**Kick-off: store-and-forward microsatellite**

Our amateur radio society wants small satellites that act as orbiting mailboxes for members without a reliable network. Volunteer groups will build them, four a year. We want a middle-priced product: a missed launch costs us more than a dearer part.

**Service**
- Cube-shaped body, powered by sunlight, with antennas. Orbit of 101 minutes, at least 65% of it sunlit.
- Uplink near 145.9 MHz: four users at once, plus a command channel. Downlink on 437.150 MHz, with at least 2 W radiated for 15 minutes in every orbit.
- At least 6 MB for messages.
- A payload module, first used for a Morse beacon on 437.125 MHz, heard at least every five minutes.
- Nominal 10 V supply; average load at most 5 W.
- Five years in vacuum. Attitude keeping may use no power, propellant or commands.

**Launch**
- Released mass at most 10 kg.
- Stowed space above the flat deck: 350 x 350 mm, centred on the mounting, and 450 mm high. Parts may touch the deck.
- Deck fixing: six M6 bolts from below on a 54 mm circle, round a 42 mm hole. Two firing leads come through the hole.
- 10 g along the vertical axis and 7.5 g across it.
- Leave at 0.5 m/s or more, with no loose pieces in orbit.
- Two independent inhibits keep everything off until release.

**Building and service**
- Each group builds and tests its module alone.
- Any module can be exchanged without unsoldering.
- Charging, testing and making safe are done from outside, with the satellite closed.

# The design

**What the launch slot and the orbit demand**

My mass budget is 7.5 kg; for the launch loads I take a little over 8 kg. At 10 g and 7.5 g that gives 800 N along the vertical axis and 600 N across, acting near the middle of the body. The stowed space leaves 175 mm to each side of the axis.

Power is the tighter limit. A downlink transmitter that takes 12.5 W for 18 minutes averages 12.5 x 18/101 = 2.2 W. The beacon averages 0.5 W and everything that is always on takes 1.4 W, so the load is 4.1 W.

Hinged solar wings would collect more, but they add release points and want pointing. I put cells on all six faces instead. A sub-panel of twenty 20 mm cells gives 1.56 W. Four fit on each side and four on top; four half-size ones go underneath. That is 34.3 W if every face were lit squarely. Averaged over all directions a cube sees a quarter of it, 8.6 W. With 65% sunlight and 85% for diodes and charger, 4.7 W reaches the battery, and I estimate 4.3 W after its losses. The margin is only 0.2 W, so coils for attitude control are out.

The cells also set the body size. Four carriers of 89 x 105 mm lie as a pinwheel, 210 mm across. This leaves strips at the edges for the panel screws and a 13 mm square in the middle for the leads. The panel is 212 mm square, between end plates of 230 mm.

**A tray for each group**

One box with shelves would be lighter in joints, but every group would wait for the same box. I choose five stacked trays, each 42.6 mm high: transmitters, computer, battery, payload, receiver. The battery sets the height: its cradles are 38.6 mm high on a 3 mm floor, which leaves 1 mm below the next tray. The transmitters sit next to the downlink antennas and the receiver next to its whip.

At four satellites a year a casting tool makes no sense, so the trays are milled from 6061-T6 plate. Walls are 2 mm. Most floors are 1.5 mm, and the computer, payload and receiver floors have ribs. Milling asks for open pockets and generous corners. A 1.5 mm step round each rim takes shear between trays, and four M5 stainless rods clamp the stack. The cross load gives 600 N x 0.107 m = 64 N m at the lowest joint. The worst direction is the diagonal, with 45 N m about each axis: one rod then takes 45/(4 x 0.093) + 45/(4 x 0.105) = 230 N. With 200 N of the upward load it is about 430 N, or 30 MPa in an M5 thread.

The bottom plate is 6 mm and solid because the launch load passes through it. The top plate is 4 mm, pocketed to a 1.5 mm skin. The side panels are 4.8 mm sandwiches of laser-cut 5052 skins and frames round bought honeycomb.

One flat cable with five 25-pin plugs runs down a 20 mm recess in the rear. It bows between plugs, so each can be pulled alone. A bus board behind each socket connects the module. The computer has two memory boards of eight 512 kB chips each, 8 MB in all, under the processor.

**Antennas that do not fit the slot**

A rigid downlink turnstile would span 445 mm, and its tips would hang 136 mm under the plate. A rigid 340 mm whip would end 609 mm above the deck. Both break the limits, so all five antennas are curved spring tape, which is its own hinge, spring and latch.

The tape is 301 stainless, 10 mm wide, 0.12 mm thick and curved at R22. A fold flattens it one way and curls it the other, at a strain of 0.06/22 = 0.27%. The combined stress is 1.73 x 193,000 x 0.0027/1.3, about 700 MPa, against a yield of 965 MPa.

The four blades measure 171 mm from feed screw to tip, a quarter wave at 437 MHz. They fold sideways, all the same way round so that they do not cross, and reach 43 mm below the plate. The deck, 46 mm below it, holds them until the satellite leaves. The hybrid board feeds them a quarter turn apart.

A quarter-wave whip at 145.9 MHz would stand 514 mm high. Folded in the same way, its tip would reach about 265 mm from the axis. At 340 mm it reaches 159 mm, and a coil at its foot tunes it. It is bent over onto a PPSU saddle at the plate's edge, located by a peg and tied with polyethylene line. A 39 ohm resistor melts the line: 10 V squared over 39 is 2.6 W, for 10 s at most.

**Leaving the deck cleanly**

A clamp band would need its halves caught after they spring open between the antenna roots. One explosive bolt on the axis leaves two pieces, and both can be trapped. The stub stays in a closed nut inside the satellite, and a lock plate keeps the rest in the support.

The bolt is tightened to 7 kN. The cross load makes 600 x 0.1125 = 68 N m at the joint. After 800 N of pull and the spring's 185 N, 6.0 kN still presses on a ring of 57 to 79 mm. Less its holes, such a ring stays closed up to about 14 mm of offset, or 84 N m. Three 4 mm dowels take shear and twist.

A 3 mm wire spring of 6.6 N/mm pushes a captive cup through 20 mm, its force falling from 185 N to 53 N. That is 2.4 J. For 8.3 kg the speed is the root of 2 x 2.4/8.3, or 0.76 m/s. Two pull pins hold the cup down for mating and are removed before flight.

Two separation switches each hold off their own main switch, and the two main switches are in series. The charger lies ahead of them and would run whenever light falls on the cells. Two array switches in series on the regulator board therefore stand between the arrays and the charger, one held off by each separation switch. A safety plug under the bottom plate's edge holds off all four; the same socket takes the charging and test cable, whose supply joins behind the array switches.

**Attitude without power**

Each corner carries a column of five 5 x 40 mm Alnico rods, one per tray so that the stack can be parted. They make the body follow the Earth's field. Seven nickel-iron rods under the battery tray damp the swing.

**Energy store and heat**

Eight nickel-cadmium F cells of 6 Ah give 9.2 to 11.7 V. A full transmission in shadow, with the other loads, takes about 5 Wh of their 58 Wh, a shallow cycle. The output transistors bolt directly to pads milled on the bottom tray's floor, since there is no air to carry heat away.

**Building it, and opening it again**

The bottom plate goes on a stand. The bottom tray is fitted first with bolt catcher, switches and blades, while their coaxial lines can still be reached. The tested trays follow, then rods, harness, lid, side panels, saddle and bottom cells. The support comes last, with its bolt and lock plate. Panel leads have plugs and a spare turn of wire, and the beacon's line passes through bulkhead jacks.

**Check against the brief**

- Released mass, 10 kg: met on estimate. The budget was 7.5 kg, but my sum of the parts is about 8.3 kg. Launch loads then rise 2% above those used here. To be weighed.
- Stowed space: met. The whip tip is furthest out at 159 mm of 175. The whip's bow tops out about 385 mm above the deck, of 450.
- Deck fixing and firing leads: met. Six M6 threads lie on a 54 mm circle, and the 40 mm lock plate and the bolt's two-pin socket fit the 42 mm hole.
- Launch loads: the separation joint holds by calculation (84 against 68 N m), but only while the bolt keeps 5.9 of its 7 kN. A torque wrench can miss by a quarter, so the preload must be measured by the bolt's stretch, and its loss in the cold worked out. The tie rods carry 30 MPa of a yield of about 240, but their tightening force is still to be set; it must stay above 440 N each. The rest of the load path and vibration are to be tested, above all the tied whip: I estimate that launch bends it with half the moment that holds its fold.
- Speed, 0.5 m/s: met by calculation, 0.76 m/s.
- No loose pieces: met. Stub, bolt, cup and both ends of the cut line are retained.
- Two inhibits: met. Two main switches in series hold off the loads, and two array switches in series hold off the charger. In sunlight the arrays give 8.6 W at 20 V, or 0.43 A. Two array switches of 0.1 ohm then lose 0.43 x 0.43 x 0.2 = 0.04 W, which is 0.02 W over the orbit and leaves the margin at about 0.2 W.
- Four users and a command channel: five channels are planned; the receiver's circuit isn't in the model yet. Frequencies and sensitivity are to be tested.
- 2 W radiated: to be tested. I expect 2.7 W at low battery.
- 15 minutes of downlink: met on the energy estimate with new cells. 18 minutes leave 0.2 W to spare, 15 minutes about 0.6 W. Whether that covers five years of ageing is to be tested. Before that, the cells' loss and the light on a body that follows the Earth's field must be worked out: together they must not cost more than 13%.
- Message store, 6 MB: met by count, 8 MB; the chips are still to be drawn.
- Beacon every five minutes: met. With the main transmitter in use it calls one minute in three. The beacon shares the spare transmitter's feed, so it is silent while the spare sends, and 18 minutes without a break would miss the target. The computer therefore starts the spare right after a beacon call, pauses it for every fifth minute and starts the next call in that pause; three pauses in 19 minutes leave 16 of downlink, within the 18 of the energy sum.
- 10 V and 5 W: met, 9.2 to 11.7 V and 4.1 W.
- Five years: to be tested. One small amplifier's lead is estimated at 81 °C of its permitted 85 °C with the tray at 25 °C. A tray above 29 °C overheats it, so this amplifier needs a better heat path to the tray, sized for the hottest orbit.
- Passive attitude: met in principle; settling is to be tested.
- Modules built and tested alone: met, each tray has its own boards and 25-pin socket.
- Exchange without unsoldering: met, with the bottom tray, its plate and the blades as one module. All four side panels must come off before the stack can be parted. The saddle overhangs one of them, so the lid is unplugged and taken off before them, with the saddle still on it. The bottom tray cannot leave its plate without cutting blade lines, whose plugs do not pass the holes in the tray; only its boards can be exchanged singly. Tray, plate and blades are exchanged together: with the panels off, only the tie rods, the flat cable and the beacon's line join them to the rest, and these come off by nut, screw and plug.
- Service from outside: met by the socket; hand room beside the folded blades is to be tried.
- Four a year: met, with no moulds or dies of our own.
- Middle price: not costed.

The whip's release depends on one resistor. If it fails, the uplink is at risk, so this stays open: the saddle needs a second resistor under the tie, with its own pins and switch. The resistor can be renewed from outside after each trial.

design.py (build123d, millimetres) builds the pieces and their assembly, and ends with product, the parts list, where each made piece names the folder of its shop programs. Its other words: bodies: what moves as one, the first standing still; joins: how the copies of a body hold; joints: a tree, each at 0 in the pose drawn; after: joints that move first; holds_by: the pair that keeps a setting, or hand, or load; loose: taken away before the rest moves; stops: copies that meet at the end of a range; followers: pushed along until they touch; springs: their two ends; cables: drawn only; order: each copy with the way it comes from, and how far; show: about six seconds of the product at work; stands: false if it is held, hung or bolted down; mounted: what a wall, door or bench holds; comes_out: pulls right out; limbs: a latch, tab or flap that bends as part of its piece; yearly: how many are made in a year; spec: the ratings, loads, sizes and flows of such a product; turn: leaves its place by turning; drives: what moves each axis. Part 1 of 3:

FILE: design.py
"""Amateur store-and-forward microsatellite: five stacked trays, body-mounted cells, tape antennas."""
import math

from build123d import *


# ---- Body
BODY = 230
STACK_H = 213
TRAY_H = STACK_H / 5
TOP_T, BOTTOM_T = 4, 6
PLATE_R = 2
PLATE_SKIN = 1.5
QUARTERS = (0, 90, 180, 270)
THIRDS = (30, 150, 270)

# ---- Threads: tap drill, clearance hole, countersink
TAP_DRILL = {2.5: 2.05, 3: 2.5, 4: 3.3, 5: 4.2, 6: 5, 8: 6.8}
CLEAR = {2.5: 2.9, 3: 3.4, 4: 4.5, 5: 5.3}
SINK = {3: 6.72, 4: 8.96}
FINE_D, FINE_PITCH = 8, 1  # M8 x 1 of the separation switches

# ---- Trays
TRAY, WALL, FLOOR = 220, 2, 1.5
TRAY_CHAMFER, TRAY_R = 8, 3
RECESS_X, RECESS_Y, INSIDE_R = 92, 90, 9  # recess for the harness
POST_X, POST_Y, POST_RAMP_Y, POST_R, POST_ROOT_R = 98.5, -89, -76, 6, 11
LIP_W, LIP_H, LIP_PLAY = 1, 1.5, 0.1  # stepped rim
RIB_W, RIB_TOP, RIB_R = 3, 3.5, 6
BOSS_D, BOSS_TOP = 7, 6
TIE_AT = [(sx * 105, sy * 93) for sx in (1, -1) for sy in (1, -1)]
TIE_D, TIE_L, TIE_IN, TIE_THREAD = 5, 192, 10, 14
NUT_SEAT_D, NUT_SEAT_H = 14, 3
SIDE_TAP, TOP_TAP, TIE_TAP = 6.5, 9.5, 12  # full thread
LEAD_D, LINER_BORE = 5, 4.2  # lined ways for wires and coaxial lines
REAR_LEAD, REAR_JACK = (45, 34), (58, 33)  # x and height of a lined way and of the beacon's jack in the connector wall
JACK_HOLE, JACK_WAY, JACK_TAIL = 6.5, 10, 12  # SMA bulkhead jack; it passes through the bus board

# ---- Bus connector: D-subminiature, shell size B, 25 contacts
DSUB_FLANGE, DSUB_T, DSUB_SCREWS = (53, 12.5), 0.9, 47.04
DSUB_SHELL, DSUB_SHELL_H, DSUB_PLAY, DSUB_SHEET = (38.4, 7.9), 6, 0.15, 0.4
DSUB_Z = 22.8
DSUB_WINDOW, DSUB_WINDOW_R, DSUB_HOLE = (41, 10.5), 3, 3.2
DSUB_LAND, DSUB_LAND_R, DSUB_LAND_DEPTH = (58, 17), 4, 0.5
JACK_POST_H, PLUG_DEPTH = 5, 10
RIBBON_W, RIBBON_T, RIBBON_AT = 32, 1, 7
RIBBON_FLAT, RIBBON_BOW = 13, 45  # straight through each plug; between two it bows in by arcs of this angle, 3.3 of slack

# ---- Safety and test socket: D-subminiature, shell size E, 9 contacts, under the edge of the bottom plate
SAFETY_AT, SAFETY_FLANGE, SAFETY_SCREWS, SAFETY_SHELL = (97.5, 30), (30.8, 12.5), 25, (16.3, 7.9)
SAFETY_WINDOW, SAFETY_BACK, SAFETY_CUPS = (19, 10.5), 4, 8

# ---- Battery: eight nickel-cadmium cells, size F
CELL_D, CELL_L, CELL_BUTTON = 33, 89, 1.2
CELL_X, CELL_PITCH, CELL_PAIRS_Y = 7, 36, (40, -63)
POWER_FLOOR, POWER_BOSS_TOP = 3, 7
CRADLE_W, CRADLE_H, CRADLE_T, CRADLE_R = 73, 38.6, 18, 2
CRADLE_LIP, CRADLE_BORE, CRADLE_MOUTH, CRADLE_TAP = 1.5, 33.2, 26, 7.8
PAD_T, PAD_FITTED = 3, 2.1  # foam at one end of each cell; it takes the longest KR33/91 of IEC 61951 too
CRADLE_SCREWS = [s * CELL_PITCH / 2 + t * 14.5 for s in (-1, 1) for t in (-1, 1)]
THERMISTOR = (6, 5, 2.5)  # potted, and bedded on a cell against its cradle

# ---- Passive attitude control
MAGNET_D, MAGNET_L, MAGNET_SEAT, MAGNET_IN = 5, 40, 5.1, 1.5  # four columns, a rod of each in every tray; the seat lies so far inside the corner
ROD_D, ROD_L = 1.6, 185
GROOVE_W, GROOVE_DEPTH, GROOVE_L = 3, 1.8, 190
GROOVES_Y = (-84, -53, -20, 0, 20, 53, 84)

# ---- Solar panels
SOLAR, SOLAR_PITCH, SOLAR_T = 20, 21, 0.3
CARRIER_T, FILM_T = 0.5, 0.2
CARRIER, SMALL_CARRIER = (89, 105), (44, 105)
PANEL_PLAY = 0.5  # to each end plate
PANEL, PANEL_T, SKIN_T = STACK_H - 2 * PANEL_PLAY, 4.8, 0.4
CORE_T = PANEL_T - 2 * SKIN_T
FRAME_W, FRAME_LUG, FRAME_R = 4, 11, 1.5
COMB, COMB_WALL, CORE_PLAY = 12.7, 0.2, 0.2
PANEL_SCREW, PANEL_HOLE = 99.5, 3.8  # the screws float in their holes
PANEL_SCREWS = [(su * PANEL_SCREW, sv * PANEL_SCREW) for su in (1, -1) for sv in (1, -1)] + [(-PANEL_SCREW, TRAY_H), (PANEL_SCREW, -TRAY_H)]
HEAD_HOLE, VENT_D, VENT_PITCH = 6.8, 1.5, 60
BUSH_D, BUSH_PLAY, BUSH_FLANGE = 7, 0.1, (10, 1)
WELL_D, WELL_LEAD, WELL_SOCKET = 44, 12, -6  # behind the outer skin: room for the panel's plug and a turn of its lead; heights of the way in and the socket
PANEL_SOCKET, PANEL_PLUG_OUT, PANEL_PITCH = (9, 7, 4), 1.5, 1.25  # Molex PicoBlade, 4 ways
PINWHEEL = (-51, CARRIER[1] / 2)
FREE_SQUARE = 13
TOP_ARRAY = (55.5, 55)
TOP_LEAD_Y, TOP_LINK_Y = 40, 96
BOTTOM_ARRAY = (63.5, 61.5)
BOTTOM_LEAD = (-50, 0)

# ---- Top plate; the bottom plate carries the launch loads and is solid
TOP_POCKET_X, TOP_RIB, POCKET_Y, POCKET_R = (12, 99), 4, (-102, 83), 6
RIM_GROOVE_W = 3
TOP_HANDLING, BOTTOM_HANDLING = (104.5, 60), (100, 70)  # four M4 for handles and four M5 for the legs of a stand; both hold covers over the cells

# ---- Antennas: curved spring tape
TAPE_W, TAPE_R, TAPE_CORNER, TAPE_HOLE = 10, 22, 2, 2.7
TAPE_T = 0.12  # as measuring tape
TAPE_ANGLE = TAPE_W / (TAPE_R + TAPE_T / 2)
TAPE_GAP = 0.4  # the cheek presses the root, 0.69 high when free, into a seat so deep
TAPE_HOLES, TAPE_HELD, TAPE_FREE = (4, 11), 16, 4  # screws, length in the mount, and the straight before a fold
BLADE_L, BLADE_CANT, BLADE_X, BLADE_ROOT, BLADE_FOLDED = 175, 45, 86, 14, 90
MOUNT_X, MOUNT_W, MOUNT_H, MOUNT_NOSE = (72, 111), 14, 25, 7.5
CHEEK_X, CHEEK_PLAY, CHEEK_SEAT, HEAD_BORE = 90, 0.1, 2, 5
MOUNT_SCREWS, MOUNT_SEAT, MOUNT_BORE = (77.5, 85.5), 11, 6
SLEEVE_D, SLEEVE_SEAT, INSERT_D, INSERT_L = 4.5, 4.4, 3.5, 4  # metal takes the pull of every screw in a mount
FEED_X, FEED_W, FEED_L, FEED_LUG_L = 96, 2, 9, 7
TERMINAL_ROOM, TERMINAL_AT, TERMINAL_R = (10, 11, 3.5), (97, -10.5), 3  # in the cheek, over lug and screw
SEAT_L, SEAT_W, SEAT_BACK = 24, 10.4, 3.5  # the tape's seat in the mount
WHIP_L = 325
FOOT, FOOT_T, FOOT_R, FOOT_SCREW = (21, 38), 4, 3, 14.5
BASE_D, BASE_H, BASE_FLARE, BASE_SHOULDER = 18, 28, 1.2, 2
BASE_BORE, BASE_SEAT, SPIGOT_D, SPIGOT_L = 12.1, 2, 12, 6
FERRULE_D, FERRULE_L, FERRULE_TAIL, FERRULE_THREAD = 12, 29, 16.5, 7.4
SHANK_D, SHANK_FLAT, SHANK_L, KEYHOLE_R = 7, 2.6, BASE_SEAT + SPIGOT_L, 1.5
COIL_AT, COIL_D, COIL_L, COIL_TAGS = (0, 25), 8, 14, (3, 12)  # the whip's loading coil
WHIP_FOLDED, WHIP_PEG_HOLE = 142, 267  # for launch it is bent over by this angle, and this hole goes on the saddle's peg
SADDLE_X, SADDLE_L, SADDLE_W, SADDLE_T, SADDLE_R = 120, 16, 28, 4, 4.5  # its sloping face begins at this x, beyond the plate's edge
SADDLE_HEEL, SADDLE_FOOT_T, SADDLE_NOTCH = 101, 3, (111, 4.5)  # its foot, and the corner that is left free for the feed-throughs
SADDLE_SCREWS = [(105.5, 0), (105.5, -9)]
PEG_AT, PEG_D, PEG_L, PEG_SEAT = 4, 2, 6, 2.05  # the peg is bonded in its seat
LASHING_AT, EYES_Y, EYE_D = 10, (-6.5, 10.5), 1.2  # the whip's tie crosses the face here, from eye to eye
RELEASE_X, RELEASE_Y, RELEASE_Z = 104.5, (7.5, 13), 3.5  # the pins of the resistor that melts the tie
RESISTOR_D, RESISTOR_L, RESISTOR_LEAD, BED_W, BED_DEPTH = 2.4, 6.3, 0.5, 2.5, 2.1  # size 0207, and its bed in the saddle
FEEDTHROUGH_D, FEEDTHROUGH_PIN = 3.8, (1, -8, 4)
LUG_T, LUG_L, EARTH_LUG_L, WASHER_T = 0.5, 12, 8, 0.8
EARTH_X, LID_EARTH = 103.5, (-7.5, 9.5)  # where the braids of the five feeds meet the body

# ---- Separation: the support stays on the launcher
PEDESTAL_D, PEDESTAL_T, COLUMN_D, SUPPORT_H = 80, 10, 66, 46  # the folded blades reach 43 down, and the launcher's deck holds them so
POT_BORE, POT_DEPTH, BOLT_HOLE = 42.2, 36, 12.2
LAUNCHER_PCD, LAUNCHER_TAP = 54, 12  # six M6 from under the deck, round a hole of 42 in it
RETAINER_D, RETAINER_BORE, RETAINER_T, RETAINER_PCD = 56, 37.3, 3, 48.5
PUSHER_D, PUSHER_BAND_D, PUSHER_BORE, PUSHER_HOLE = 37, 42, 33, 20.2
PUSHER_L, PUSHER_T, STROKE = 35, 2, 20
SPRING_D, SPRING_WIRE, SPRING_COILS, SPRING_FREE = 32, 3, 5, 62
SPRING_FITTED = POT_DEPTH - PUSHER_T
COCK_D, COCK_L, COCK_HOLE, COCK_PULL = 4, 14, 4.1, 30  # two pins over its band hold the pusher down for mating; they are pulled out before flight
COCK_ANGLES, COCK_HEAD, COCK_RING = (135, 315), (7, 6), (14, 1.2)  # on the diagonal, between the blade mounts; head and pull ring
DOWEL_D, DOWEL_L, DOWEL_IN, DOWEL_PCD, DOWEL_SEAT, DOWEL_HOLE, DOWEL_SINK = 4, 12, 7, 64, 3.97, 4.1, 6.5
BOLT_D, BOLT_BREAK, STUB_L = 12, 0.5, 12
BOLT_FLATS, BOLT_HEAD, BOLT_COLLAR_D, BOLT_COLLAR_T, BOLT_SEAT_D = 17, 6, 24, 2, 25
FIRING_SOCKET = (10, 6)  # takes the launcher's two firing leads
KEEPER_D, KEEPER_T, KEEPER_R, KEEPER_SLOT, KEEPER_TAP = 40, 1.5, 15.5, 64, 6
CATCHER_D, CATCHER_FLANGE_D, CATCHER_FLANGE_T, CATCHER_H = 14, 50, 6, 15
CATCHER_IN, CATCHER_TAP, CATCHER_VENT, CATCHER_PCD = 7, 14, 2, 43
CATCHER_RING = 36  # the flange bears outside this, close to the pedestal
PILOT_D, PILOT_L, PILOT_TIP, PILOT_TAPER, PILOT_BORE, PILOT_R = 20, 10, 15, 5, 13, 1  # the catcher's nose finds the pusher before the dowels land
SWITCHES, SWITCH_H, SWITCH_TRAVEL, SWITCH_HOLE = [(37, 0), (-37, 0)], 14, 3, 9  # outside the dowels' circle
SWITCH_SPARE = 1  # stroke that is left while it is pressed
FIT, LEAD_IN = 0.1, 0.5  # play of a pilot, and its chamfer

# ---- Boards; sockets are (x, y, turn) on their board
BOARD_T, BOARD_R, BOARD_HOLE = 1.6, 2, 3.2
DATA_MHZ, BEACON_MHZ = 437.150, 437.125  # the two carriers of the downlink
BUS_BOARD, BUS_STANDOFFS = (200, 38), [(-70, 0), (70, 0)]
STANDOFF_FLATS, STANDOFF_L, STANDOFF_STUD, STANDOFF_TAP = 5.5, 6, 6, 4.5
BUS_SOCKET = (88, 0, 0)
MODULE_BOARD, MODULE_Y = (190, 170), -14
MODULE_HOLES = [(x, y) for x in (-82, 82) for y in (-76, 0, 76)] + [(0, 0)]
MODULE_SOCKET = (88, 40, 0)
SPACER_D, SPACER_L = 6, 12.7
STACK_AT, STACK_SIZE, STACK_PITCH, STACK_PIN, STACK_HOLE = (-88.9, -38.1, 0), (5, 51, 8.5), 2.54, 0.64, 1
STACK_TAILS, STACK_POST = (2.6, 10), 5.84  # Samtec SSQ-120-01 and -03, and TSW-120-07: the pins enter 4.2
BEACON_BOARD, BEACON_Y = (190, 94), 38
BEACON_HOLES = [(x, y - BEACON_Y) for x, y in MODULE_HOLES if y >= 0]
BEACON_SOCKET, BEACON_SMA, BEACON_CAN = (88, 0, 0), (46, 12, 90), (6, 8, 0)
RECEIVER_SMA, RECEIVER_CAN = (-24, 62, -90), (-58, 44, 0)
RECEIVER_WIRES = {"array": (16, 62, 0), "release": (-4, 62, 0)}
TX_BOARD, TX_AT = (80, 64), [(-46, -60), (46, -60)]
TX_HOLES = [(sx * 35.5, sy * 27.5) for sx in (1, -1) for sy in (1, -1)]
TX_SMA, TX_SOCKET, TX_CAN = (33, 14, 90), (33, -8, 90), (-3, -4, 0)
PA_Y, PA_PAD, PA_PAD_Y = 46.5, (12, 17), 42.5  # the output transistor's screw and pad
HYBRID_BOARD, HYBRID_Y = (170, 44), 53
HYBRID_HOLES = [(-78, 5), (-33, 5), (11, 5), (62, 5), (-55, -16), (37, -16)]
HYBRID_SOCKET = (78, 5, 0)
HYBRID_SMA = {"west": (-66, -5, -90), "south": (-44, -5, -90), "main": (-20, -5, -90), "spare": (26, -5, -90), "east": (48, -5, -90),
              "north": (-20, 15, 0), "beacon": (22, 15, 0)}
HYBRID_WIRES = {"array": (-68, 17, 0), "main": (-50, 17, 0), "arm": (2, -17, 0), "spare": (64, -7, 0), "test": (62, -17, 0), "charge": (77, -17, 0)}
REGULATOR_BOARD, REGULATOR_Y = (194, 29), -11.5
REGULATOR_HOLES = [(-92, 0), (-32, 0), (26, 0), (80, 0)]
REGULATOR_SOCKET = (90, 0, 0)
REGULATOR_WIRES = {"west": (-84, 10.5, 0), "south": (-18, 10.5, 0), "north": (45, 10.5, 0), "east": (70, 10.5, 0), "sensors": (-32, 10.5, 0)}
BATTERY_AT = (0, 8.5, 0)
ARRAY_SWITCHES_AT = [(-64, 0), (-50, 0)]  # in series between the arrays and the charger
CAN, CAN_H, CAN_T, CAN_R, CAN_GAP = (56, 40), 12, 0.4, 0.5, 0.4
CAN_PORTS, CAN_PORT_D = (44, 28), 4  # trimmers lie under these
WIDE_SOCKET, WIDE_PLUG_OUT = (9.6, 26, 5), 2.5  # JST PHD, 24 ways, side entry
SMALL_SOCKET, SMALL_PLUG_TOP, CONTACT_PITCH = (9.9, 4.5, 6), 8.6, 2  # JST PH, 4 ways
BATTERY_SOCKET, BATTERY_PLUG, BATTERY_PLUG_TOP, BATTERY_PITCH = (10.15, 7.4, 9.9), (6.85, 8.3), 17.6, 3  # Molex Micro-Fit 3.0, 2 x 2 ways
PLUG_GRIP = 0.06  # of a plug in its shroud
SMA_D, SMA_PITCH, SMA_H, SMA_EXIT, SMA_TAIL = 6.35, 0.706, 9.5, 15, 11  # 1/4-36 UNS
SMA_LEGS, SMA_LEG_HOLE, SMA_PIN_HOLE = 5.08, 1.7, 1.5
SMA_FLATS, SMA_NUT = 8, 2

# ---- Heights: the blade tips stand on the floor
SLOPE = math.radians(BLADE_CANT)
Z_UNDER = (BLADE_ROOT + BLADE_L - TAPE_CORNER) * math.sin(SLOPE) + (TAPE_W / 2 - TAPE_CORNER) * math.cos(SLOPE) + TAPE_CORNER
Z_STACK = Z_UNDER + BOTTOM_T
Z_MID = Z_STACK + STACK_H / 2
Z_TOP = Z_STACK + STACK_H + TOP_T

UP = (Align.CENTER, Align.CENTER, Align.MIN)
DOWN = (Align.CENTER, Align.CENTER, Align.MAX)
FLIP = Rot(180, 0, 0)


def level(z):
    return Plane.XY.offset(z)


def polar(diameter, angles):
    return [(diameter / 2 * math.cos(math.radians(a)), diameter / 2 * math.sin(math.radians(a))) for a in angles]


def turned(point, angle):
    v = Vector(*point).rotate(Axis.Z, angle)
    return v.X, v.Y


def side_plane(angle, z):
    """A side of the stack seen from outside: x to the right, y up. Angle 0 is the side toward -y."""
    return Plane(Vector(0, -TRAY / 2, z).rotate(Axis.Z, angle), Vector(1, 0, 0).rotate(Axis.Z, angle), Vector(0, -1, 0).rotate(Axis.Z, angle))


def blind(diameter, depth):
    """A drilled hole down from z = 0, with its point."""
    with BuildPart() as hole:
        with BuildSketch(Plane.XZ):
            Polygon((0, 0), (0, -depth - 0.3 * diameter), (diameter / 2, -depth), (diameter / 2, 0), align=None)
        revolve(axis=Axis.Z)
    return hole.part


def tapped(size, thread, drilled):
    """A blind thread at its major diameter, and the tap drill's hole beyond it."""
    with BuildPart() as hole:
        Cylinder(size / 2, thread, align=DOWN)
        add(blind(TAP_DRILL[size], drilled))
    return hole.part


def turn_section(*points):
    """Half a section through the z axis, as (diameter, z)."""
    with BuildSketch() as section:
        Polygon(*[(d / 2, z) for d, z in points], align=None)
    face = section.sketch.face()
    return Plane.XZ * (face if face.normal_at().Z > 0 else -face)


# ======== Structure

def tray_outline(inset=0.0):
    h, c = TRAY / 2, TRAY / 2 - TRAY_CHAMFER
    right = [(c, -h), (h, -c), (h, c), (c, h), (RECESS_X, h), (RECESS_X, RECESS_Y)]
    with BuildSketch() as outline:
        Polygon(*right, *[(-x, y) for x, y in reversed(right)], align=None)
        corners = outline.vertices()
        fillet([v for v in corners if abs(v.Y - RECESS_Y) > 1], TRAY_R)
        fillet([v for v in outline.vertices() if abs(v.Y - RECESS_Y) < 0.01], INSIDE_R)
        if inset:
            offset(amount=-inset)
    return outline.sketch


def tray_cavity():
    h = TRAY / 2 - WALL
    right = [(POST_X, -h), (POST_X, POST_Y), (h, POST_RAMP_Y), (h, RECESS_Y - WALL)]
    with BuildSketch() as cavity:
        Polygon(*right, *[(-x, y) for x, y in reversed(right)], align=None)
        for (_, y), radius in zip(right, (POST_ROOT_R, POST_R, INSIDE_R, INSIDE_R)):
            fillet([v for v in cavity.vertices() if abs(v.Y - y) < 0.01], radius)
    return cavity.sketch


MODULE_BOSSES = [(x, y + MODULE_Y) for x, y in MODULE_HOLES]
TX_BOSSES = [(x + u, y + v) for x, y in TX_AT for u, v in TX_HOLES] + [(x, y + HYBRID_Y) for x, y in HYBRID_HOLES]
POWER_BOSSES = [(x, y + REGULATOR_Y) for x, y in REGULATOR_HOLES]
PA_SCREWS = [(x, y + PA_Y) for x, y in TX_AT]
FEEDS = [turned((FEED_X, 0), a) for a in QUARTERS]
CRADLES = [(sx * x, y, sx * way) for y in CELL_PAIRS_Y for sx in (1, -1)  # closed face, and the way that it opens
           for x, way in ((CELL_X - PAD_FITTED - CRADLE_LIP, 1), (CELL_X + CELL_L + CRADLE_LIP, -1))]
CRADLE_HOLES = [(x + way * CRADLE_T / 2, y + v) for x, y, way in CRADLES for v in CRADLE_SCREWS]
REAR_WALL = Plane((0, RECESS_Y, DSUB_Z), (1, 0, 0), (0, 1, 0))
BUS_LEAD, BUS_JACK = ((x, DSUB_Z - z) for x, z in (REAR_LEAD, REAR_JACK))
LEAD_WAY, BEACON_WAY = {LEAD_D: BUS_LEAD}, {JACK_HOLE: BUS_JACK}
EARTHS = [turned((EARTH_X, 0), a) for a in QUARTERS]
MAGNETS = polar(2 * ((TRAY - TRAY_CHAMFER) / math.sqrt(2) - MAGNET_IN), [a + 45 for a in QUARTERS])
SAFETY_POSTS = [(SAFETY_AT[0], SAFETY_AT[1] + s * SAFETY_SCREWS / 2) for s in (1, -1)]


def bosses(points, pads=()):
    with BuildSketch() as islands:
        with Locations(*points):
            Circle(BOSS_D / 2)
        for x, y in pads:
            with Locations((x, y + PA_PAD_Y)):
                RectangleRounded(*PA_PAD, 2)
    return islands.sketch


def tray_bays():
    """The four fields of the floor between the cross ribs."""
    with BuildSketch() as bays:
        add(tray_cavity())
        smooth = bays.vertices()
        with Locations((0, MODULE_Y)):
            Rectangle(2 * TRAY, RIB_W, mode=Mode.SUBTRACT)
            Rectangle(RIB_W, 2 * TRAY, mode=Mode.SUBTRACT)
        add(bosses([(x, y) for x, y in MODULE_BOSSES if x]), mode=Mode.SUBTRACT)
        near_rib = lambda v: min(abs(v.X), abs(v.Y - MODULE_Y)) < RIB_W / 2 + 0.01
        fillet([v for v in bays.vertices() if near_rib(v) and v not in smooth], RIB_R)
    return bays.sketch


def side_screws(*trays):
    """Where the panels' screws enter the trays of those numbers, in the tray's own heights."""
    return [side_plane(a, 0).location * Pos(u, v + STACK_H / 2 - k * TRAY_H) for k in trays for a in QUARTERS
            for u, v in PANEL_SCREWS if 0 < v + STACK_H / 2 - k * TRAY_H < TRAY_H]


def tray(floor, islands, island_top, tapped_at, numbers, ways):
    """What all trays share: walls, stepped rim, posts, connector wall and bosses."""
    with BuildPart() as part:
        extrude(tray_outline(), TRAY_H + LIP_H)
        extrude(level(TRAY_H) * tray_outline(LIP_W), LIP_H, mode=Mode.SUBTRACT)
        with BuildSketch():
            Rectangle(BODY, BODY)
            add(tray_outline(LIP_W + LIP_PLAY), mode=Mode.SUBTRACT)
        extrude(amount=LIP_H + LIP_PLAY, mode=Mode.SUBTRACT)
        extrude(level(floor) * tray_cavity(), TRAY_H, mode=Mode.SUBTRACT)
        extrude(islands, island_top)
        with Locations(*tapped_at):
            Cylinder(3 / 2, island_top, align=UP, mode=Mode.SUBTRACT)
        with Locations(*MAGNETS):  # they break out of the corners, with a mouth narrower than the rod
            Cylinder(MAGNET_SEAT / 2, TRAY_H + LIP_H, align=UP, mode=Mode.SUBTRACT)
        with Locations(*side_screws(*numbers)):
            add(tapped(3, SIDE_TAP, SIDE_TAP + 1), mode=Mode.SUBTRACT)
        with BuildSketch(REAR_WALL):
            RectangleRounded(*DSUB_LAND, DSUB_LAND_R)
        extrude(amount=-DSUB_LAND_DEPTH, mode=Mode.SUBTRACT)
        with BuildSketch(REAR_WALL):
            RectangleRounded(*DSUB_WINDOW, DSUB_WINDOW_R)
            with GridLocations(DSUB_SCREWS, 0, 2, 1):
                Circle(DSUB_HOLE / 2)
            with Locations(*BUS_STANDOFFS):
                Circle(CLEAR[3] / 2)
            for diameter, at in ways.items():
                with Locations(at):
                    Circle(diameter / 2)
        extrude(amount=-WALL, mode=Mode.SUBTRACT)
    return part.part


def ribbed_tray(numbers, ways):
    with BuildPart() as part:
        add(tray(RIB_TOP, bosses(MODULE_BOSSES), BOSS_TOP, MODULE_BOSSES, numbers, ways))
        extrude(level(FLOOR) * tray_bays(), RIB_TOP - FLOOR, mode=Mode.SUBTRACT)
    return part.part


def through(points, diameter):
    """Plain holes along z through anything as high as a tray."""
    with BuildPart() as holes:
        with Locations(*points):
            Cylinder(diameter / 2, 3 * TRAY_H)
    return holes.part


TX_FLOOR_HOLES = {LEAD_D + 1: [(x, y) for x, y in FEEDS if y < RECESS_Y] + [BOTTOM_LEAD], SWITCH_HOLE: SWITCHES,
                  CLEAR[3]: polar(CATCHER_PCD, THIRDS) + [(x, y) for x, y in EARTHS if y < RECESS_Y]}


def safety_window():
    with BuildSketch() as window:
        with Locations(SAFETY_AT):
            RectangleRounded(*SAFETY_WINDOW, DSUB_WINDOW_R, rotation=90)
    return window.sketch


def make_transmitter_tray():
    with BuildPart() as part:
        add(tray(FLOOR, bosses(TX_BOSSES, TX_AT), BOSS_TOP, TX_BOSSES + PA_SCREWS, [0], LEAD_WAY | BEACON_WAY))
        add(through(TIE_AT, CLEAR[TIE_D]), mode=Mode.SUBTRACT)
        add(through([(0, 0)], CATCHER_RING), mode=Mode.SUBTRACT)
        extrude(safety_window(), FLOOR, mode=Mode.SUBTRACT)
        for diameter, points in TX_FLOOR_HOLES.items():
            add(through(points, diameter), mode=Mode.SUBTRACT)
    return part.part


def make_module_tray():
    """Computer and payload: drilled for both places in the stack. In the computer the jack's hole is a vent."""
    with BuildPart() as part:
        add(ribbed_tray([1, 3], BEACON_WAY))
        add(through(TIE_AT, CLEAR[TIE_D]), mode=Mode.SUBTRACT)
    return part.part


PANEL_LEADS = [side_plane(a, TRAY_H / 2 + WELL_LEAD).location for a in QUARTERS if a != 180]


def rod_grooves():
    with BuildSketch() as grooves:
        with Locations(*[(0, y) for y in GROOVES_Y]):
            SlotOverall(GROOVE_L, GROOVE_W)
    return grooves.sketch


def make_power_tray():
    with BuildPart() as part:
        add(tray(POWER_FLOOR, bosses(POWER_BOSSES), POWER_BOSS_TOP, POWER_BOSSES, [2], LEAD_WAY))
        add(through(TIE_AT, CLEAR[TIE_D]), mode=Mode.SUBTRACT)
        extrude(rod_grooves(), GROOVE_DEPTH, mode=Mode.SUBTRACT)
        with Locations(*[Pos(x, y) * FLIP for x, y in CRADLE_HOLES]):
            CounterSinkHole(CLEAR[3] / 2, SINK[3] / 2, POWER_FLOOR, 90)
        with Locations(*PANEL_LEADS):
            Cylinder(LEAD_D / 2, WALL, align=DOWN, mode=Mode.SUBTRACT)
    return part.part


def make_receiver_tray():
    with BuildPart() as part:
        add(ribbed_tray([4], {}))
        with Locations(*[Pos(x, y) * FLIP for x, y in TIE_AT]):
            add(tapped(TIE_D, TIE_TAP, TIE_TAP + 2.5), mode=Mode.SUBTRACT)
        with Locations(*[(x, y, TRAY_H) for x, y in TIE_AT]):
            add(tapped(4, TOP_TAP, TOP_TAP + 2), mode=Mode.SUBTRACT)
    return part.part


def plate_outline():
    with BuildSketch() as outline:
        RectangleRounded(BODY, BODY, PLATE_R)
    return outline.sketch


def top_pockets():
    """Four lightening pockets."""
    with BuildSketch() as pockets:
        for sx in (1, -1):
            for y0, y1 in ((POCKET_Y[0], -TOP_RIB / 2), (TOP_RIB / 2, POCKET_Y[1])):
                with Locations((sx * sum(TOP_POCKET_X) / 2, (y0 + y1) / 2)):
                    Rectangle(TOP_POCKET_X[1] - TOP_POCKET_X[0], y1 - y0)
        fillet([v for v in pockets.vertices()], POCKET_R)
    return pockets.sketch


def rim_groove():
    with BuildSketch() as groove:
        add(tray_outline(LIP_W + LIP_PLAY - RIM_GROOVE_W))
        add(tray_outline(LIP_W + LIP_PLAY), mode=Mode.SUBTRACT)
    return groove.sketch


FOOT_SCREWS = [(0, FOOT_SCREW), (0, -FOOT_SCREW)]
TOP_LEADS = [(0, TOP_LEAD_Y), (0, -TOP_LEAD_Y)]
FEEDTHROUGHS = [(RELEASE_X, y) for y in RELEASE_Y]
TOP_M4 = [(sx * TOP_HANDLING[0], sy * TOP_HANDLING[1]) for sx in (1, -1) for sy in (1, -1)]
BOTTOM_M3 = polar(CATCHER_PCD, THIRDS) + EARTHS + SAFETY_POSTS + [turned((x, 0), a) for a in QUARTERS for x in MOUNT_SCREWS]
BOTTOM_M5 = [turned(BOTTOM_HANDLING, a) for a in QUARTERS]


def make_top_plate():
    with BuildPart() as part:
        extrude(plate_outline(), TOP_T)
        extrude(top_pockets(), TOP_T - PLATE_SKIN, mode=Mode.SUBTRACT)
        extrude(rim_groove(), LIP_H + LIP_PLAY, mode=Mode.SUBTRACT)
        for points, diameter in (([(0, 0)], SPIGOT_D + FIT), (FOOT_SCREWS + SADDLE_SCREWS + [LID_EARTH], 3), (TOP_M4, 4), ([COIL_AT], 5), (TOP_LEADS, LEAD_D), (FEEDTHROUGHS, FEEDTHROUGH_D)):
            add(through(points, diameter), mode=Mode.SUBTRACT)
        with Locations(*[(x, y, TOP_T) for x, y in TIE_AT]):
            CounterSinkHole(CLEAR[4] / 2, SINK[4] / 2, TOP_T, 90)
    return part.part


def make_bottom_plate():
    with BuildPart() as part:
        extrude(plate_outline(), BOTTOM_T)
        with BuildSketch(level(BOTTOM_T)):
            add(tray_outline())
            add(tray_outline(LIP_W), mode=Mode.SUBTRACT)
        extrude(amount=LIP_H)
        for points, diameter in (([(0, 0)], PILOT_D + FIT), (BOTTOM_M3, 3), (BOTTOM_M5, 5), (SWITCHES, FINE_D), (FEEDS + [BOTTOM_LEAD], LEAD_D), (TIE_AT, CLEAR[TIE_D])):
            add(through(points, diameter), mode=Mode.SUBTRACT)
        extrude(safety_window(), BOTTOM_T, mode=Mode.SUBTRACT)
        with Locations(*[Pos(x, y) * FLIP for x, y in polar(DOWEL_PCD, THIRDS)]):
            CounterSinkHole(DOWEL_HOLE / 2, DOWEL_SINK / 2, BOTTOM_T, 90)
        with Locations(*TIE_AT):
            Cylinder(NUT_SEAT_D / 2, NUT_SEAT_H, align=UP, mode=Mode.SUBTRACT)
    return part.part


def make_tie_rod():
    with BuildPart() as part:
        Cylinder(TIE_D / 2, TIE_L, align=UP)
        chamfer(part.edges().filter_by(GeomType.CIRCLE), LEAD_IN)
    return part.part


def make_magnet():
    with BuildPart() as part:
        Cylinder(MAGNET_D / 2, MAGNET_L, align=UP)
    return part.part


def make_damping_rod():
    with BuildPart() as part:
        Cylinder(ROD_D / 2, ROD_L)
    return part.part


# ======== Solar panels

def skin_outline(middle_hole, screw_hole, vents):
    with BuildSketch() as outline:
        RectangleRounded(PANEL, PANEL, 1)
        Circle(middle_hole / 2, mode=Mode.SUBTRACT)
        with Locations(*PANEL_SCREWS):
            Circle(screw_hole / 2, mode=Mode.SUBTRACT)
        if vents:
            with GridLocations(VENT_PITCH, VENT_PITCH, 4, 4):
                Circle(VENT_D / 2, mode=Mode.SUBTRACT)
    return outline.sketch


def make_inner_skin():
    with BuildPart() as part:
        extrude(skin_outline(WELL_D, PANEL_HOLE, True), SKIN_T)
    return part.part


def make_outer_skin():
    with BuildPart() as part:
        extrude(skin_outline(BUSH_D, HEAD_HOLE, False), SKIN_T)
    return part.part


def frame_opening(inset=0.0):
    inner = PANEL - 2 * FRAME_W - 2 * inset
    with BuildSketch() as opening:
        Rectangle(inner, inner)
        with Locations(*PANEL_SCREWS):
            Rectangle(FRAME_LUG + 2 * inset, FRAME_LUG + 2 * inset, mode=Mode.SUBTRACT)
        fillet(opening.vertices(), FRAME_R)
    return opening.sketch


def frame_outline():
    with BuildSketch() as outline:
        RectangleRounded(PANEL, PANEL, 1)
        add(frame_opening(), mode=Mode.SUBTRACT)
    return outline.sketch


def make_panel_frame():
    with BuildPart() as part:
        extrude(frame_outline(), CORE_T)
        add(through(PANEL_SCREWS, PANEL_HOLE), mode=Mode.SUBTRACT)
    return part.part


def make_honeycomb():
    """Perforated core, closed by edge tape and potted round the well."""
    room = (frame_opening(CORE_PLAY + 2 * COMB_WALL) - Circle(WELL_D / 2 + 1)).face()
    hexagon = RegularPolygon((COMB - COMB_WALL) / 2, 6, major_radius=False).face()
    whole = lambda p: WELL_D / 2 + COMB < p.position.length and max(abs(p.position.X), abs(p.position.Y)) < PANEL_SCREW - FRAME_LUG / 2 - COMB
    cells = [f for p in HexLocations(COMB / 2, 21, 19) for f in ([p * hexagon] if whole(p) else Sketch([p * hexagon]).intersect(room) or []) if f.area > 5]
    web = Face(frame_opening(CORE_PLAY).wire(), [Circle(WELL_D / 2).wire()] + [w for f in cells for w in f.wires()])
    with BuildPart() as part:
        extrude(web, CORE_T, (0, 0, 1), clean=False)
    return part.part


def make_lead_bush():
    """Lines the outer skin; z = 0 is the face of its flange, which is bonded behind the skin."""
    with BuildPart() as part:
        d, (flange, t), e = BUSH_D - BUSH_PLAY, BUSH_FLANGE, 0.3
        revolve(turn_section((LEAD_D, -t), (flange, -t), (flange, 0), (d, 0), (d, SKIN_T), (LEAD_D + 2 * e, SKIN_T), (LEAD_D, SKIN_T - e)), Axis.Z)
    return part.part


def panel_plug_nose(grip=0.0):
    """z = 0 is the bonded face of the socket and y = 0 its back; the plug comes from -y."""
    w, l, h = PANEL_SOCKET
    with BuildPart() as part:
        with Locations((0, 2 - l, -0.6)):
            Box(w - 2.4 + grip, 4, h - 1.2, align=DOWN)
            Box(2, 4, h - 0.6, align=DOWN)
    return part.part


def make_panel_socket():
    with BuildPart() as part:
        Box(*PANEL_SOCKET, align=(Align.CENTER, Align.MAX, Align.MAX))
        add(panel_plug_nose(), mode=Mode.SUBTRACT)
    return part.part


def make_panel_plug():
    w, l, h = PANEL_SOCKET
    with BuildPart() as part:
        add(panel_plug_nose(PLUG_GRIP))
        with Locations((0, -l, -0.4)):
            Box(w - 1, PANEL_PLUG_OUT, h - 0.4, align=(Align.CENTER, Align.MAX, Align.MAX))
    return part.part


def side_film_outline():
    """Insulates the four sub-panels and the lanes between them."""
    reach = CARRIER[0] / 2 - PINWHEEL[0]
    with BuildSketch() as outline:
        with PolarLocations(0, 4):
            Rectangle(reach, CARRIER[1], align=(Align.MAX, Align.MIN))
        Rectangle(FREE_SQUARE, FREE_SQUARE, mode=Mode.SUBTRACT)
    return outline.sketch


def make_side_film():
    with BuildPart() as part:
        extrude(side_film_outline(), FILM_T)
    return part.part


def top_film_outline():
    with BuildSketch() as outline:
        with Locations((0, TOP_ARRAY[1])):
            Rectangle(2 * TOP_ARRAY[0] + CARRIER[0], CARRIER[1])
        Rectangle(FOOT[0] + 1, FOOT[1] + 1, mode=Mode.SUBTRACT)
        with Locations(TOP_LEADS[0], COIL_AT):
            Circle(LEAD_D / 2, mode=Mode.SUBTRACT)
    return outline.sketch


def make_top_film():
    with BuildPart() as part:
        extrude(top_film_outline(), FILM_T)
    return part.part


def make_carrier(size):
    with BuildPart() as part:
        Box(*size, CARRIER_T, align=UP)
    return part.part


def make_solar_cells(columns):
    """Glass-covered cells in series, five to a column, with the interconnects sunk in their gaps."""
    with BuildPart() as part:
        with GridLocations(SOLAR_PITCH, SOLAR_PITCH, columns, 5):
            Box(SOLAR, SOLAR, SOLAR_T, align=UP)
        with GridLocations(SOLAR_PITCH, SOLAR_PITCH, columns, 4):
            Box(2, 2, SOLAR_T / 2, align=UP)
        with Locations(*[((k + 1 - columns / 2) * SOLAR_PITCH, (-1) ** k * 2 * SOLAR_PITCH) for k in range(columns - 1)]):
            Box(2, 2, SOLAR_T / 2, align=UP)
    return part.part


# ======== Antennas

def tape_outline(length, holes):
    with BuildSketch() as outline:
        with Locations((length / 2, 0)):
            RectangleRounded(length, TAPE_W, TAPE_CORNER)
        with Locations(*[(x, 0) for x in holes]):
            Circle(TAPE_HOLE / 2, mode=Mode.SUBTRACT)
    return outline.sketch


def tape(length, holes):
    """Along x from its root; the crown is at z = 0 and the edges curl toward +z."""
    half = math.degrees(TAPE_ANGLE / 2)
    with BuildPart() as part:
        with BuildSketch(Plane.YZ):
            with BuildLine():
                back = CenterArc((0, TAPE_R + TAPE_T), TAPE_R + TAPE_T, -90 - half, 2 * half)
                hollow = CenterArc((0, TAPE_R + TAPE_T), TAPE_R, -90 - half, 2 * half)
                Line(back @ 0, hollow @ 0)
                Line(back @ 1, hollow @ 1)
            make_face()
        extrude(amount=length)
        extrude(tape_outline(length, holes), TAPE_W, both=True, mode=Mode.INTERSECT)
    return part.part


def make_blade():
    return tape(BLADE_L, TAPE_HOLES)


WHIP_HOLES = (*TAPE_HOLES, WHIP_PEG_HOLE)


def make_whip():
    return tape(WHIP_L, WHIP_HOLES)


def on_blade(along):
    """A point of the blade's centre line in the mount's side view, so far from the tape's root."""
    return BLADE_X + (BLADE_ROOT + along) * math.cos(SLOPE), -(BLADE_ROOT + along) * math.sin(SLOPE)


def mount_outline(start):
    """Side view of a mount from that radius outward; the plate's underside is y = 0."""
    x = MOUNT_X[1]
    with BuildSketch() as outline:
        Polygon((start, 0), (start, -MOUNT_H), (x - MOUNT_NOSE, -MOUNT_H), (x, MOUNT_NOSE - MOUNT_H), (x, 0), align=None)
    return outline.sketch


def tape_seat():
    with BuildSketch() as seat:
        with Locations(Location(on_blade(SEAT_L / 2 - SEAT_BACK / 2), -BLADE_CANT)):
            RectangleRounded(SEAT_L + SEAT_BACK, SEAT_W, TAPE_CORNER)
    return seat.sketch


def terminal_room():
    with BuildSketch() as room:
        with Locations(TERMINAL_AT):
            RectangleRounded(*TERMINAL_ROOM[:2], TERMINAL_R)
    return room.sketch


def feed_groove():
    with BuildSketch() as groove:
        with Locations((FEED_X, 0)):
            SlotCenterToCenter(2 * FEED_L, FEED_W, rotation=90)
    return groove.sketch


TAPE_SCREWS = [on_blade(x) for x in TAPE_HOLES]


def make_blade_mount():
    """Lies on its side: the parting face, against which the cheek comes, is z = 0."""
    with BuildPart() as part:
        extrude(mount_outline(MOUNT_X[0]), MOUNT_W / 2, both=True)
        extrude(mount_outline(CHEEK_X), MOUNT_W, mode=Mode.SUBTRACT)
        extrude(tape_seat(), -TAPE_GAP, mode=Mode.SUBTRACT)
        with Locations(*[(x, y, -TAPE_GAP) for x, y in TAPE_SCREWS]):
            add(blind(INSERT_D, INSERT_L + 1), mode=Mode.SUBTRACT)
        with Locations(*[Pos(x, -MOUNT_H) * Rot(90, 0, 0) for x in MOUNT_SCREWS]):
            CounterBoreHole(SLEEVE_SEAT / 2, MOUNT_BORE / 2, MOUNT_H - MOUNT_SEAT)
    return part.part


def make_blade_cheek():
    """Covers the terminal, where the inner screw clamps lug and tape on a brass insert; the line is bonded in its groove."""
    with BuildPart() as part:
        extrude(mount_outline(CHEEK_X + CHEEK_PLAY), MOUNT_W / 2)
        extrude(terminal_room(), TERMINAL_ROOM[2], mode=Mode.SUBTRACT)
        extrude(feed_groove(), FEED_W, mode=Mode.SUBTRACT)
        with Locations((*TAPE_SCREWS[1], MOUNT_W / 2)):
            CounterBoreHole(CLEAR[2.5] / 2, HEAD_BORE / 2, MOUNT_W / 2 - CHEEK_SEAT)
    return part.part


def foot_outline():
    with BuildSketch() as outline:
        RectangleRounded(*FOOT, FOOT_R)
    return outline.sketch


def keyhole():
    """Takes the ferrule's shank, and clocks the whip by its flat."""
    r = (SHANK_D + FIT) / 2
    with BuildSketch() as hole:
        Rectangle(SHANK_FLAT + FIT / 2, 2 * r, align=(Align.MIN, Align.CENTER))
        fillet(hole.vertices().group_by(Axis.X)[-1], KEYHOLE_R)
        with BuildLine():
            back = CenterArc((0, 0), r, 90, 180)
            Line(back @ 1, back @ 0)
        make_face()
    return hole.sketch


def make_whip_base():
    with BuildPart() as part:
        extrude(foot_outline(), FOOT_T)
        Cylinder(BASE_D / 2, BASE_H, align=UP)
        round_edges = part.edges().filter_by(GeomType.CIRCLE).filter_by(lambda e: abs(e.radius - BASE_D / 2) < 0.01).sort_by(Axis.Z)
        fillet(round_edges[-1], BASE_SHOULDER)
        fillet(round_edges[0], BASE_FLARE)
        Cylinder(SPIGOT_D / 2, SPIGOT_L, align=DOWN)
        chamfer(part.edges().sort_by(Axis.Z)[0], LEAD_IN)
        with Locations((0, 0, BASE_H)):
            Hole(BASE_BORE / 2, BASE_H - BASE_SEAT)
        extrude(level(-SPIGOT_L) * keyhole(), SHANK_L, (0, 0, 1), mode=Mode.SUBTRACT)
        with Locations(*[(x, y, FOOT_T) for x, y in FOOT_SCREWS]):
            CounterSinkHole(CLEAR[3] / 2, SINK[3] / 2, FOOT_T, 90)
    return part.part


FERRULE_SCREWS = [FERRULE_L - TAPE_HELD + x for x in TAPE_HOLES]


def make_whip_ferrule():
    """Two screws clamp the tape on its flat. The shank passes right through the base, so that the nut on its M4 tail clamps the lug on metal."""
    with BuildPart() as part:
        c = LEAD_IN
        revolve(turn_section((0, -FERRULE_TAIL), (4 - 2 * c, -FERRULE_TAIL), (4, c - FERRULE_TAIL), (4, -SHANK_L), (SHANK_D - c, -SHANK_L), (SHANK_D, c / 2 - SHANK_L), (SHANK_D, 0),
                             (FERRULE_D - 2 * c, 0), (FERRULE_D, c), (FERRULE_D, FERRULE_L - c), (FERRULE_D - 2 * c, FERRULE_L), (0, FERRULE_L)), Axis.Z)
        for x, top, length in ((0, FERRULE_L, TAPE_HELD), (SHANK_FLAT, 0, SHANK_L)):
            with Locations((x, 0, top)):
                Box(FERRULE_D, 2 * FERRULE_D, length, align=(Align.MIN, Align.CENTER, Align.MAX), mode=Mode.SUBTRACT)
        with Locations(*[Pos(0, 0, z) * Rot(0, 90, 0) for z in FERRULE_SCREWS]):
            Cylinder(2.5 / 2, FERRULE_D, align=DOWN, mode=Mode.SUBTRACT)
    return part.part


def make_loading_coil():
    """z = 0 is its shoulder. The threaded bush goes up into the top plate, and the core is set through it with the stack closed."""
    with BuildPart() as part:
        Cylinder(COIL_D / 2, COIL_L, align=DOWN)
        Cylinder(5 / 2, TOP_T, align=UP)
        Cylinder(3 / 2, TOP_T, align=UP, mode=Mode.SUBTRACT)
        for depth, turn in zip(COIL_TAGS, (180, 270)):
            with Locations(Pos(0, 0, -depth) * Rot(0, 0, turn)):
                Box(COIL_D / 2 + 2, 1.5, LUG_T, align=(Align.MIN, Align.CENTER, Align.CENTER))
    return part.part


def make_feedthrough():
    """z = 0 is the top plate's outer face."""
    d, low, high = FEEDTHROUGH_PIN
    body = FEEDTHROUGH_D - FIT
    with BuildPart() as part:
        revolve(turn_section((0, low), (d, low), (d, -TOP_T - 1), (body, -TOP_T - 1), (body, 0), (body + 1, 0), (body + 1, 1), (d, 1), (d, high), (0, high)), Axis.Z)
    return part.part


SADDLE_FACE = Pos(SADDLE_X, 0, SADDLE_FOOT_T) * Rot(0, WHIP_FOLDED - 90, 0)
SADDLE_SIDE = Plane(SADDLE_FACE.inverse() * Plane.XZ.location)
SADDLE_HOLES = [SADDLE_FACE.inverse() * Pos(*p, SADDLE_FOOT_T) for p in SADDLE_SCREWS]
EYES = [(LASHING_AT, y) for y in EYES_Y]


def on_saddle(along, y, above):
    """A point so far down the saddle's face and above it, seen from the middle of the top plate."""
    return (SADDLE_FACE * Pos(along, y, above)).position


def saddle_at_height(z, y, above):
    """Where a line that runs so far above the saddle's face is z over the top plate."""
    return on_saddle((z - on_saddle(0, y, above).Z) / math.cos(math.radians(WHIP_FOLDED)), y, above)


def saddle_outline():
    """Side view: the foot on the top plate, which is y = 0, and the finger that slopes down beyond its edge."""
    root = saddle_at_height(0, 0, -SADDLE_T)
    finger = [root, on_saddle(SADDLE_L, 0, -SADDLE_T), on_saddle(SADDLE_L, 0, 0), on_saddle(0, 0, 0)]
    with BuildSketch() as outline:
        Polygon((SADDLE_HEEL, SADDLE_FOOT_T), (SADDLE_HEEL, 0), *[(p.X, p.Z) for p in finger], align=None)
        fillet(outline.vertices().sort_by_distance((root.X, 0, 0))[0], SADDLE_R)
    return outline.sketch


def saddle_notch():
    with BuildSketch() as notch:
        with Locations((SADDLE_NOTCH[0], SADDLE_FOOT_T / 2)):
            Rectangle(SADDLE_W, SADDLE_W, align=(Align.MAX, Align.CENTER))
    return notch.sketch


def make_whip_saddle():
    """Its face is z = 0, and the folded whip lies on it along x. The tie is knotted behind both eyes, so its pull ends in the saddle, and both cut ends stay there."""
    with BuildPart() as part:
        extrude(SADDLE_SIDE * saddle_outline(), SADDLE_W / 2, both=True)
        extrude(SADDLE_SIDE.offset(-SADDLE_NOTCH[1]) * saddle_notch(), SADDLE_W, (0, 1, 0), mode=Mode.SUBTRACT)
        with Locations((0, RELEASE_Y[0])):
            Box(3 * SADDLE_L, BED_W, BED_DEPTH, align=DOWN, mode=Mode.SUBTRACT)
        for points, diameter in ((EYES, EYE_D), ([(PEG_AT, 0)], PEG_SEAT)):
            add(through(points, diameter), mode=Mode.SUBTRACT)
        with Locations(*SADDLE_HOLES):
            CounterSinkHole(CLEAR[3] / 2, SINK[3] / 2, SADDLE_FOOT_T, 90)
    return part.part

def make_release_resistor():
    """Lies in the saddle's bed, 0.3 proud under the tie; its leads are formed along the saddle and wrapped round the two pins. The origin is the middle of the top plate."""
    (near, far), sunk, pin = RELEASE_Y, RESISTOR_D / 2 - BED_DEPTH, FEEDTHROUGH_PIN[0] / 2
    turn, lying, wrap = LASHING_AT + RESISTOR_L / 2 + 2 * RESISTOR_LEAD, RESISTOR_LEAD / 2 + FIT, RELEASE_X + pin + RESISTOR_LEAD / 2
    with BuildPart() as part:
        with BuildLine() as leads:
            FilletPolyline((wrap, near, RELEASE_Z), saddle_at_height(RELEASE_Z, near, sunk), on_saddle(turn, near, sunk), on_saddle(turn, near, lying), on_saddle(turn, far, lying),
                           saddle_at_height(RELEASE_Z, far, lying), (wrap, far, RELEASE_Z), radius=RESISTOR_LEAD)
        with BuildSketch(Plane((wrap, near, RELEASE_Z), z_dir=(1, 0, 0))):
            Circle(RESISTOR_LEAD / 2)
        sweep(path=leads.wire())
        with Locations(SADDLE_FACE * Pos(LASHING_AT, near, sunk)):
            Cylinder(RESISTOR_D / 2, RESISTOR_L, rotation=(0, 90, 0))
        with Locations(*[(*p, RELEASE_Z) for p in FEEDTHROUGHS]):
            Cylinder(pin + 0.6, 1)
            Cylinder(pin + 0.02, 1, mode=Mode.SUBTRACT)
    return part.part


def make_solder_lug(size, length):
    with BuildPart() as part:
        with BuildSketch():
            Circle(size)
            Rectangle(length, 3, align=(Align.MIN, Align.CENTER))
            Circle((size + 0.3) / 2, mode=Mode.SUBTRACT)
        extrude(amount=LUG_T)
    return part.part


# ======== Separation

LAUNCHER_BOLTS = polar(LAUNCHER_PCD, range(0, 360, 60))
RETAINER_SCREWS = polar(RETAINER_PCD, [a + 60 for a in THIRDS])
RETAINER_TAP = 6.5
KEEPER_SCREWS = polar(2 * KEEPER_R, (90, 270))
COCKS = [Rot(0, 0, a) * Pos(COLUMN_D / 2, 0, FIT + COCK_D / 2 - RETAINER_T - STROKE) * Rot(0, 90, 0) for a in COCK_ANGLES]


def make_launch_support():
    c, foot = LEAD_IN, -SUPPORT_H
    with BuildPart() as part:
        revolve(turn_section((BOLT_HOLE, foot + BOLT_COLLAR_T), (BOLT_SEAT_D, foot + BOLT_COLLAR_T), (BOLT_SEAT_D, foot), (COLUMN_D - 2 * c, foot), (COLUMN_D, foot + c),
                             (COLUMN_D, -PEDESTAL_T), (PEDESTAL_D - 2 * c, -PEDESTAL_T), (PEDESTAL_D, c - PEDESTAL_T), (PEDESTAL_D, -c), (PEDESTAL_D - 2 * c, 0),
                             (RETAINER_D + FIT + 2 * c, 0), (RETAINER_D + FIT, -c), (RETAINER_D + FIT, -RETAINER_T), (POT_BORE + 2 * c, -RETAINER_T),
                             (POT_BORE, -RETAINER_T - c), (POT_BORE, -POT_DEPTH), (BOLT_HOLE, -POT_DEPTH)), Axis.Z)
        for points, size, depth in ((LAUNCHER_BOLTS, 6, LAUNCHER_TAP), (KEEPER_SCREWS, 3, KEEPER_TAP)):
            with Locations(*[Pos(x, y, foot) * FLIP for x, y in points]):
                add(tapped(size, depth, depth + size / 2), mode=Mode.SUBTRACT)
        with Locations(*COCKS):
            Cylinder(COCK_HOLE / 2, COCK_L, align=DOWN, mode=Mode.SUBTRACT)
        with Locations(*polar(DOWEL_PCD, THIRDS)):
            add(blind(DOWEL_SEAT, DOWEL_IN + 1), mode=Mode.SUBTRACT)
        with Locations(*[(x, y, -RETAINER_T) for x, y in RETAINER_SCREWS]):
            add(tapped(3, RETAINER_TAP, RETAINER_TAP + 1.5), mode=Mode.SUBTRACT)
    return part.part


def make_retainer():
    c, t = LEAD_IN, RETAINER_T - FIT
    with BuildPart() as part:
        revolve(turn_section((RETAINER_BORE, 0), (RETAINER_D - 2 * c, 0), (RETAINER_D, c), (RETAINER_D, t), (RETAINER_BORE, t)), Axis.Z)
        with Locations(*[(x, y, t) for x, y in RETAINER_SCREWS]):
            CounterSinkHole(CLEAR[3] / 2, SINK[3] / 2, t, 90)
    return part.part


def make_pusher():
    """A cup over the spring; its band runs in the support and stops under the retainer."""
    c, band = LEAD_IN, -RETAINER_T - STROKE
    with BuildPart() as part:
        revolve(turn_section((PUSHER_BORE + 2 * c, -PUSHER_L), (PUSHER_BAND_D - 2 * c, -PUSHER_L), (PUSHER_BAND_D, c - PUSHER_L), (PUSHER_BAND_D, band),
                             (PUSHER_D, band), (PUSHER_D, -c), (PUSHER_D - 2 * c, 0), (PUSHER_HOLE + 2 * c, 0), (PUSHER_HOLE, -c), (PUSHER_HOLE, -PUSHER_T),
                             (PUSHER_BORE, -PUSHER_T), (PUSHER_BORE, c - PUSHER_L)), Axis.Z)
    return part.part


def make_cocking_pin():
    """z = 0 is the underside of its head. The spring's load keeps it in; once the bolt is tight it comes free, and is drawn out by the streamer on its ring."""
    # The red streamer isn't drawn
    (head, height), (ring, ring_wire) = COCK_HEAD, COCK_RING
    with BuildPart() as part:
        Cylinder(COCK_D / 2, COCK_L, align=DOWN)
        chamfer(part.edges().sort_by(Axis.Z)[0], LEAD_IN)
        Cylinder(head / 2, height, align=UP)
        with Locations((0, 0, (height + ring) / 2)):
            Torus(ring / 2, ring_wire / 2, rotation=(0, 90, 0))
    return part.part


def make_separation_spring():
    with BuildPart() as part:
        Cylinder(SPRING_D / 2, SPRING_FITTED, align=UP)
        Cylinder(SPRING_D / 2 - SPRING_WIRE, SPRING_FITTED, align=UP, mode=Mode.SUBTRACT)
    return part.part


PILOT_END = FLOOR + BOTTOM_T + PILOT_L


def make_bolt_catcher():
    """Nut of the explosive bolt: its closed, vented cap keeps the stub, and its nose is the pilot for mating."""
    c = LEAD_IN
    with BuildPart() as part:
        revolve(turn_section((PILOT_BORE, -CATCHER_IN), (PILOT_BORE, -PILOT_END), (PILOT_TIP, -PILOT_END), (PILOT_D, PILOT_TAPER - PILOT_END), (PILOT_D, 0), (CATCHER_FLANGE_D, 0),
                             (CATCHER_FLANGE_D, CATCHER_FLANGE_T), (CATCHER_D, CATCHER_FLANGE_T), (CATCHER_D, CATCHER_H - c), (CATCHER_D - 2 * c, CATCHER_H),
                             (CATCHER_VENT, CATCHER_H), (CATCHER_VENT, -CATCHER_IN)), Axis.Z)
        fillet(part.edges().filter_by(GeomType.CIRCLE).filter_by_position(Axis.Z, -c, c).sort_by(SortBy.RADIUS)[0], PILOT_R)
        with Locations(Pos(0, 0, -CATCHER_IN) * FLIP):
            add(tapped(8, CATCHER_TAP, CATCHER_TAP + 3.5), mode=Mode.SUBTRACT)
        add(through(polar(CATCHER_PCD, THIRDS), CLEAR[3]), mode=Mode.SUBTRACT)
    return part.part


def make_bolt_body():
    with BuildPart() as part:
        seat = BOLT_COLLAR_T - SUPPORT_H
        revolve(turn_section((0, -SUPPORT_H), (BOLT_COLLAR_D, -SUPPORT_H), (BOLT_COLLAR_D, seat), (BOLT_D, seat), (BOLT_D, -4), (6, -BOLT_BREAK), (0, -BOLT_BREAK)), Axis.Z)
        with BuildSketch(level(-SUPPORT_H)):
            RegularPolygon(BOLT_FLATS / 2, 6, major_radius=False)
        extrude(amount=-BOLT_HEAD)
        with Locations((0, 0, -SUPPORT_H - BOLT_HEAD)):
            Cylinder(FIRING_SOCKET[0] / 2, FIRING_SOCKET[1], align=DOWN)
        with Locations((0, 0, -SUPPORT_H - BOLT_HEAD - 1)):
            Cylinder(FIRING_SOCKET[0] / 2 - 1, FIRING_SOCKET[1], align=DOWN, mode=Mode.SUBTRACT)
            with GridLocations(3, 0, 2, 1):
                Cylinder(0.5, FIRING_SOCKET[1] - 2, align=DOWN)
    return part.part


def keeper_outline():
    with BuildSketch() as outline:
        Circle(KEEPER_D / 2)
        RegularPolygon(BOLT_FLATS / 2 + 0.15, 6, major_radius=False, mode=Mode.SUBTRACT)
        for middle in (90, 270):
            with BuildLine(mode=Mode.PRIVATE) as slot:
                CenterArc((0, 0), KEEPER_R, middle - KEEPER_SLOT / 2, KEEPER_SLOT)
            SlotArc(slot.edge(), CLEAR[3], mode=Mode.SUBTRACT)
    return outline.sketch


def make_bolt_keeper():
    """Its slots lock the bolt's head wherever the preload leaves it, and it keeps the fired bolt in the support."""
    with BuildPart() as part:
        extrude(keeper_outline(), KEEPER_T)
    return part.part


def make_bolt_stub():
    with BuildPart() as part:
        revolve(turn_section((0, -BOLT_BREAK), (6, -BOLT_BREAK), (8, BOLT_BREAK), (8, STUB_L - 1), (6, STUB_L), (0, STUB_L)), Axis.Z)
    return part.part


def make_switch_body():
    """z = 0 is its shoulder; the threaded neck points down."""
    with BuildPart() as part:
        with BuildSketch():
            RegularPolygon(11 / 2, 6, major_radius=False)
        extrude(amount=SWITCH_H)
        Cylinder(FINE_D / 2, FLOOR + BOTTOM_T - 1, align=DOWN)
        with Locations((0, 0, -FLOOR - BOTTOM_T)):
            Cylinder(3.1 / 2, 12, align=UP, mode=Mode.SUBTRACT)
        with Locations((0, 0, 4.5 + SWITCH_SPARE)):
            Cylinder(5.1 / 2, SWITCH_TRAVEL + SWITCH_SPARE + 1.5, align=DOWN, mode=Mode.SUBTRACT)
    return part.part
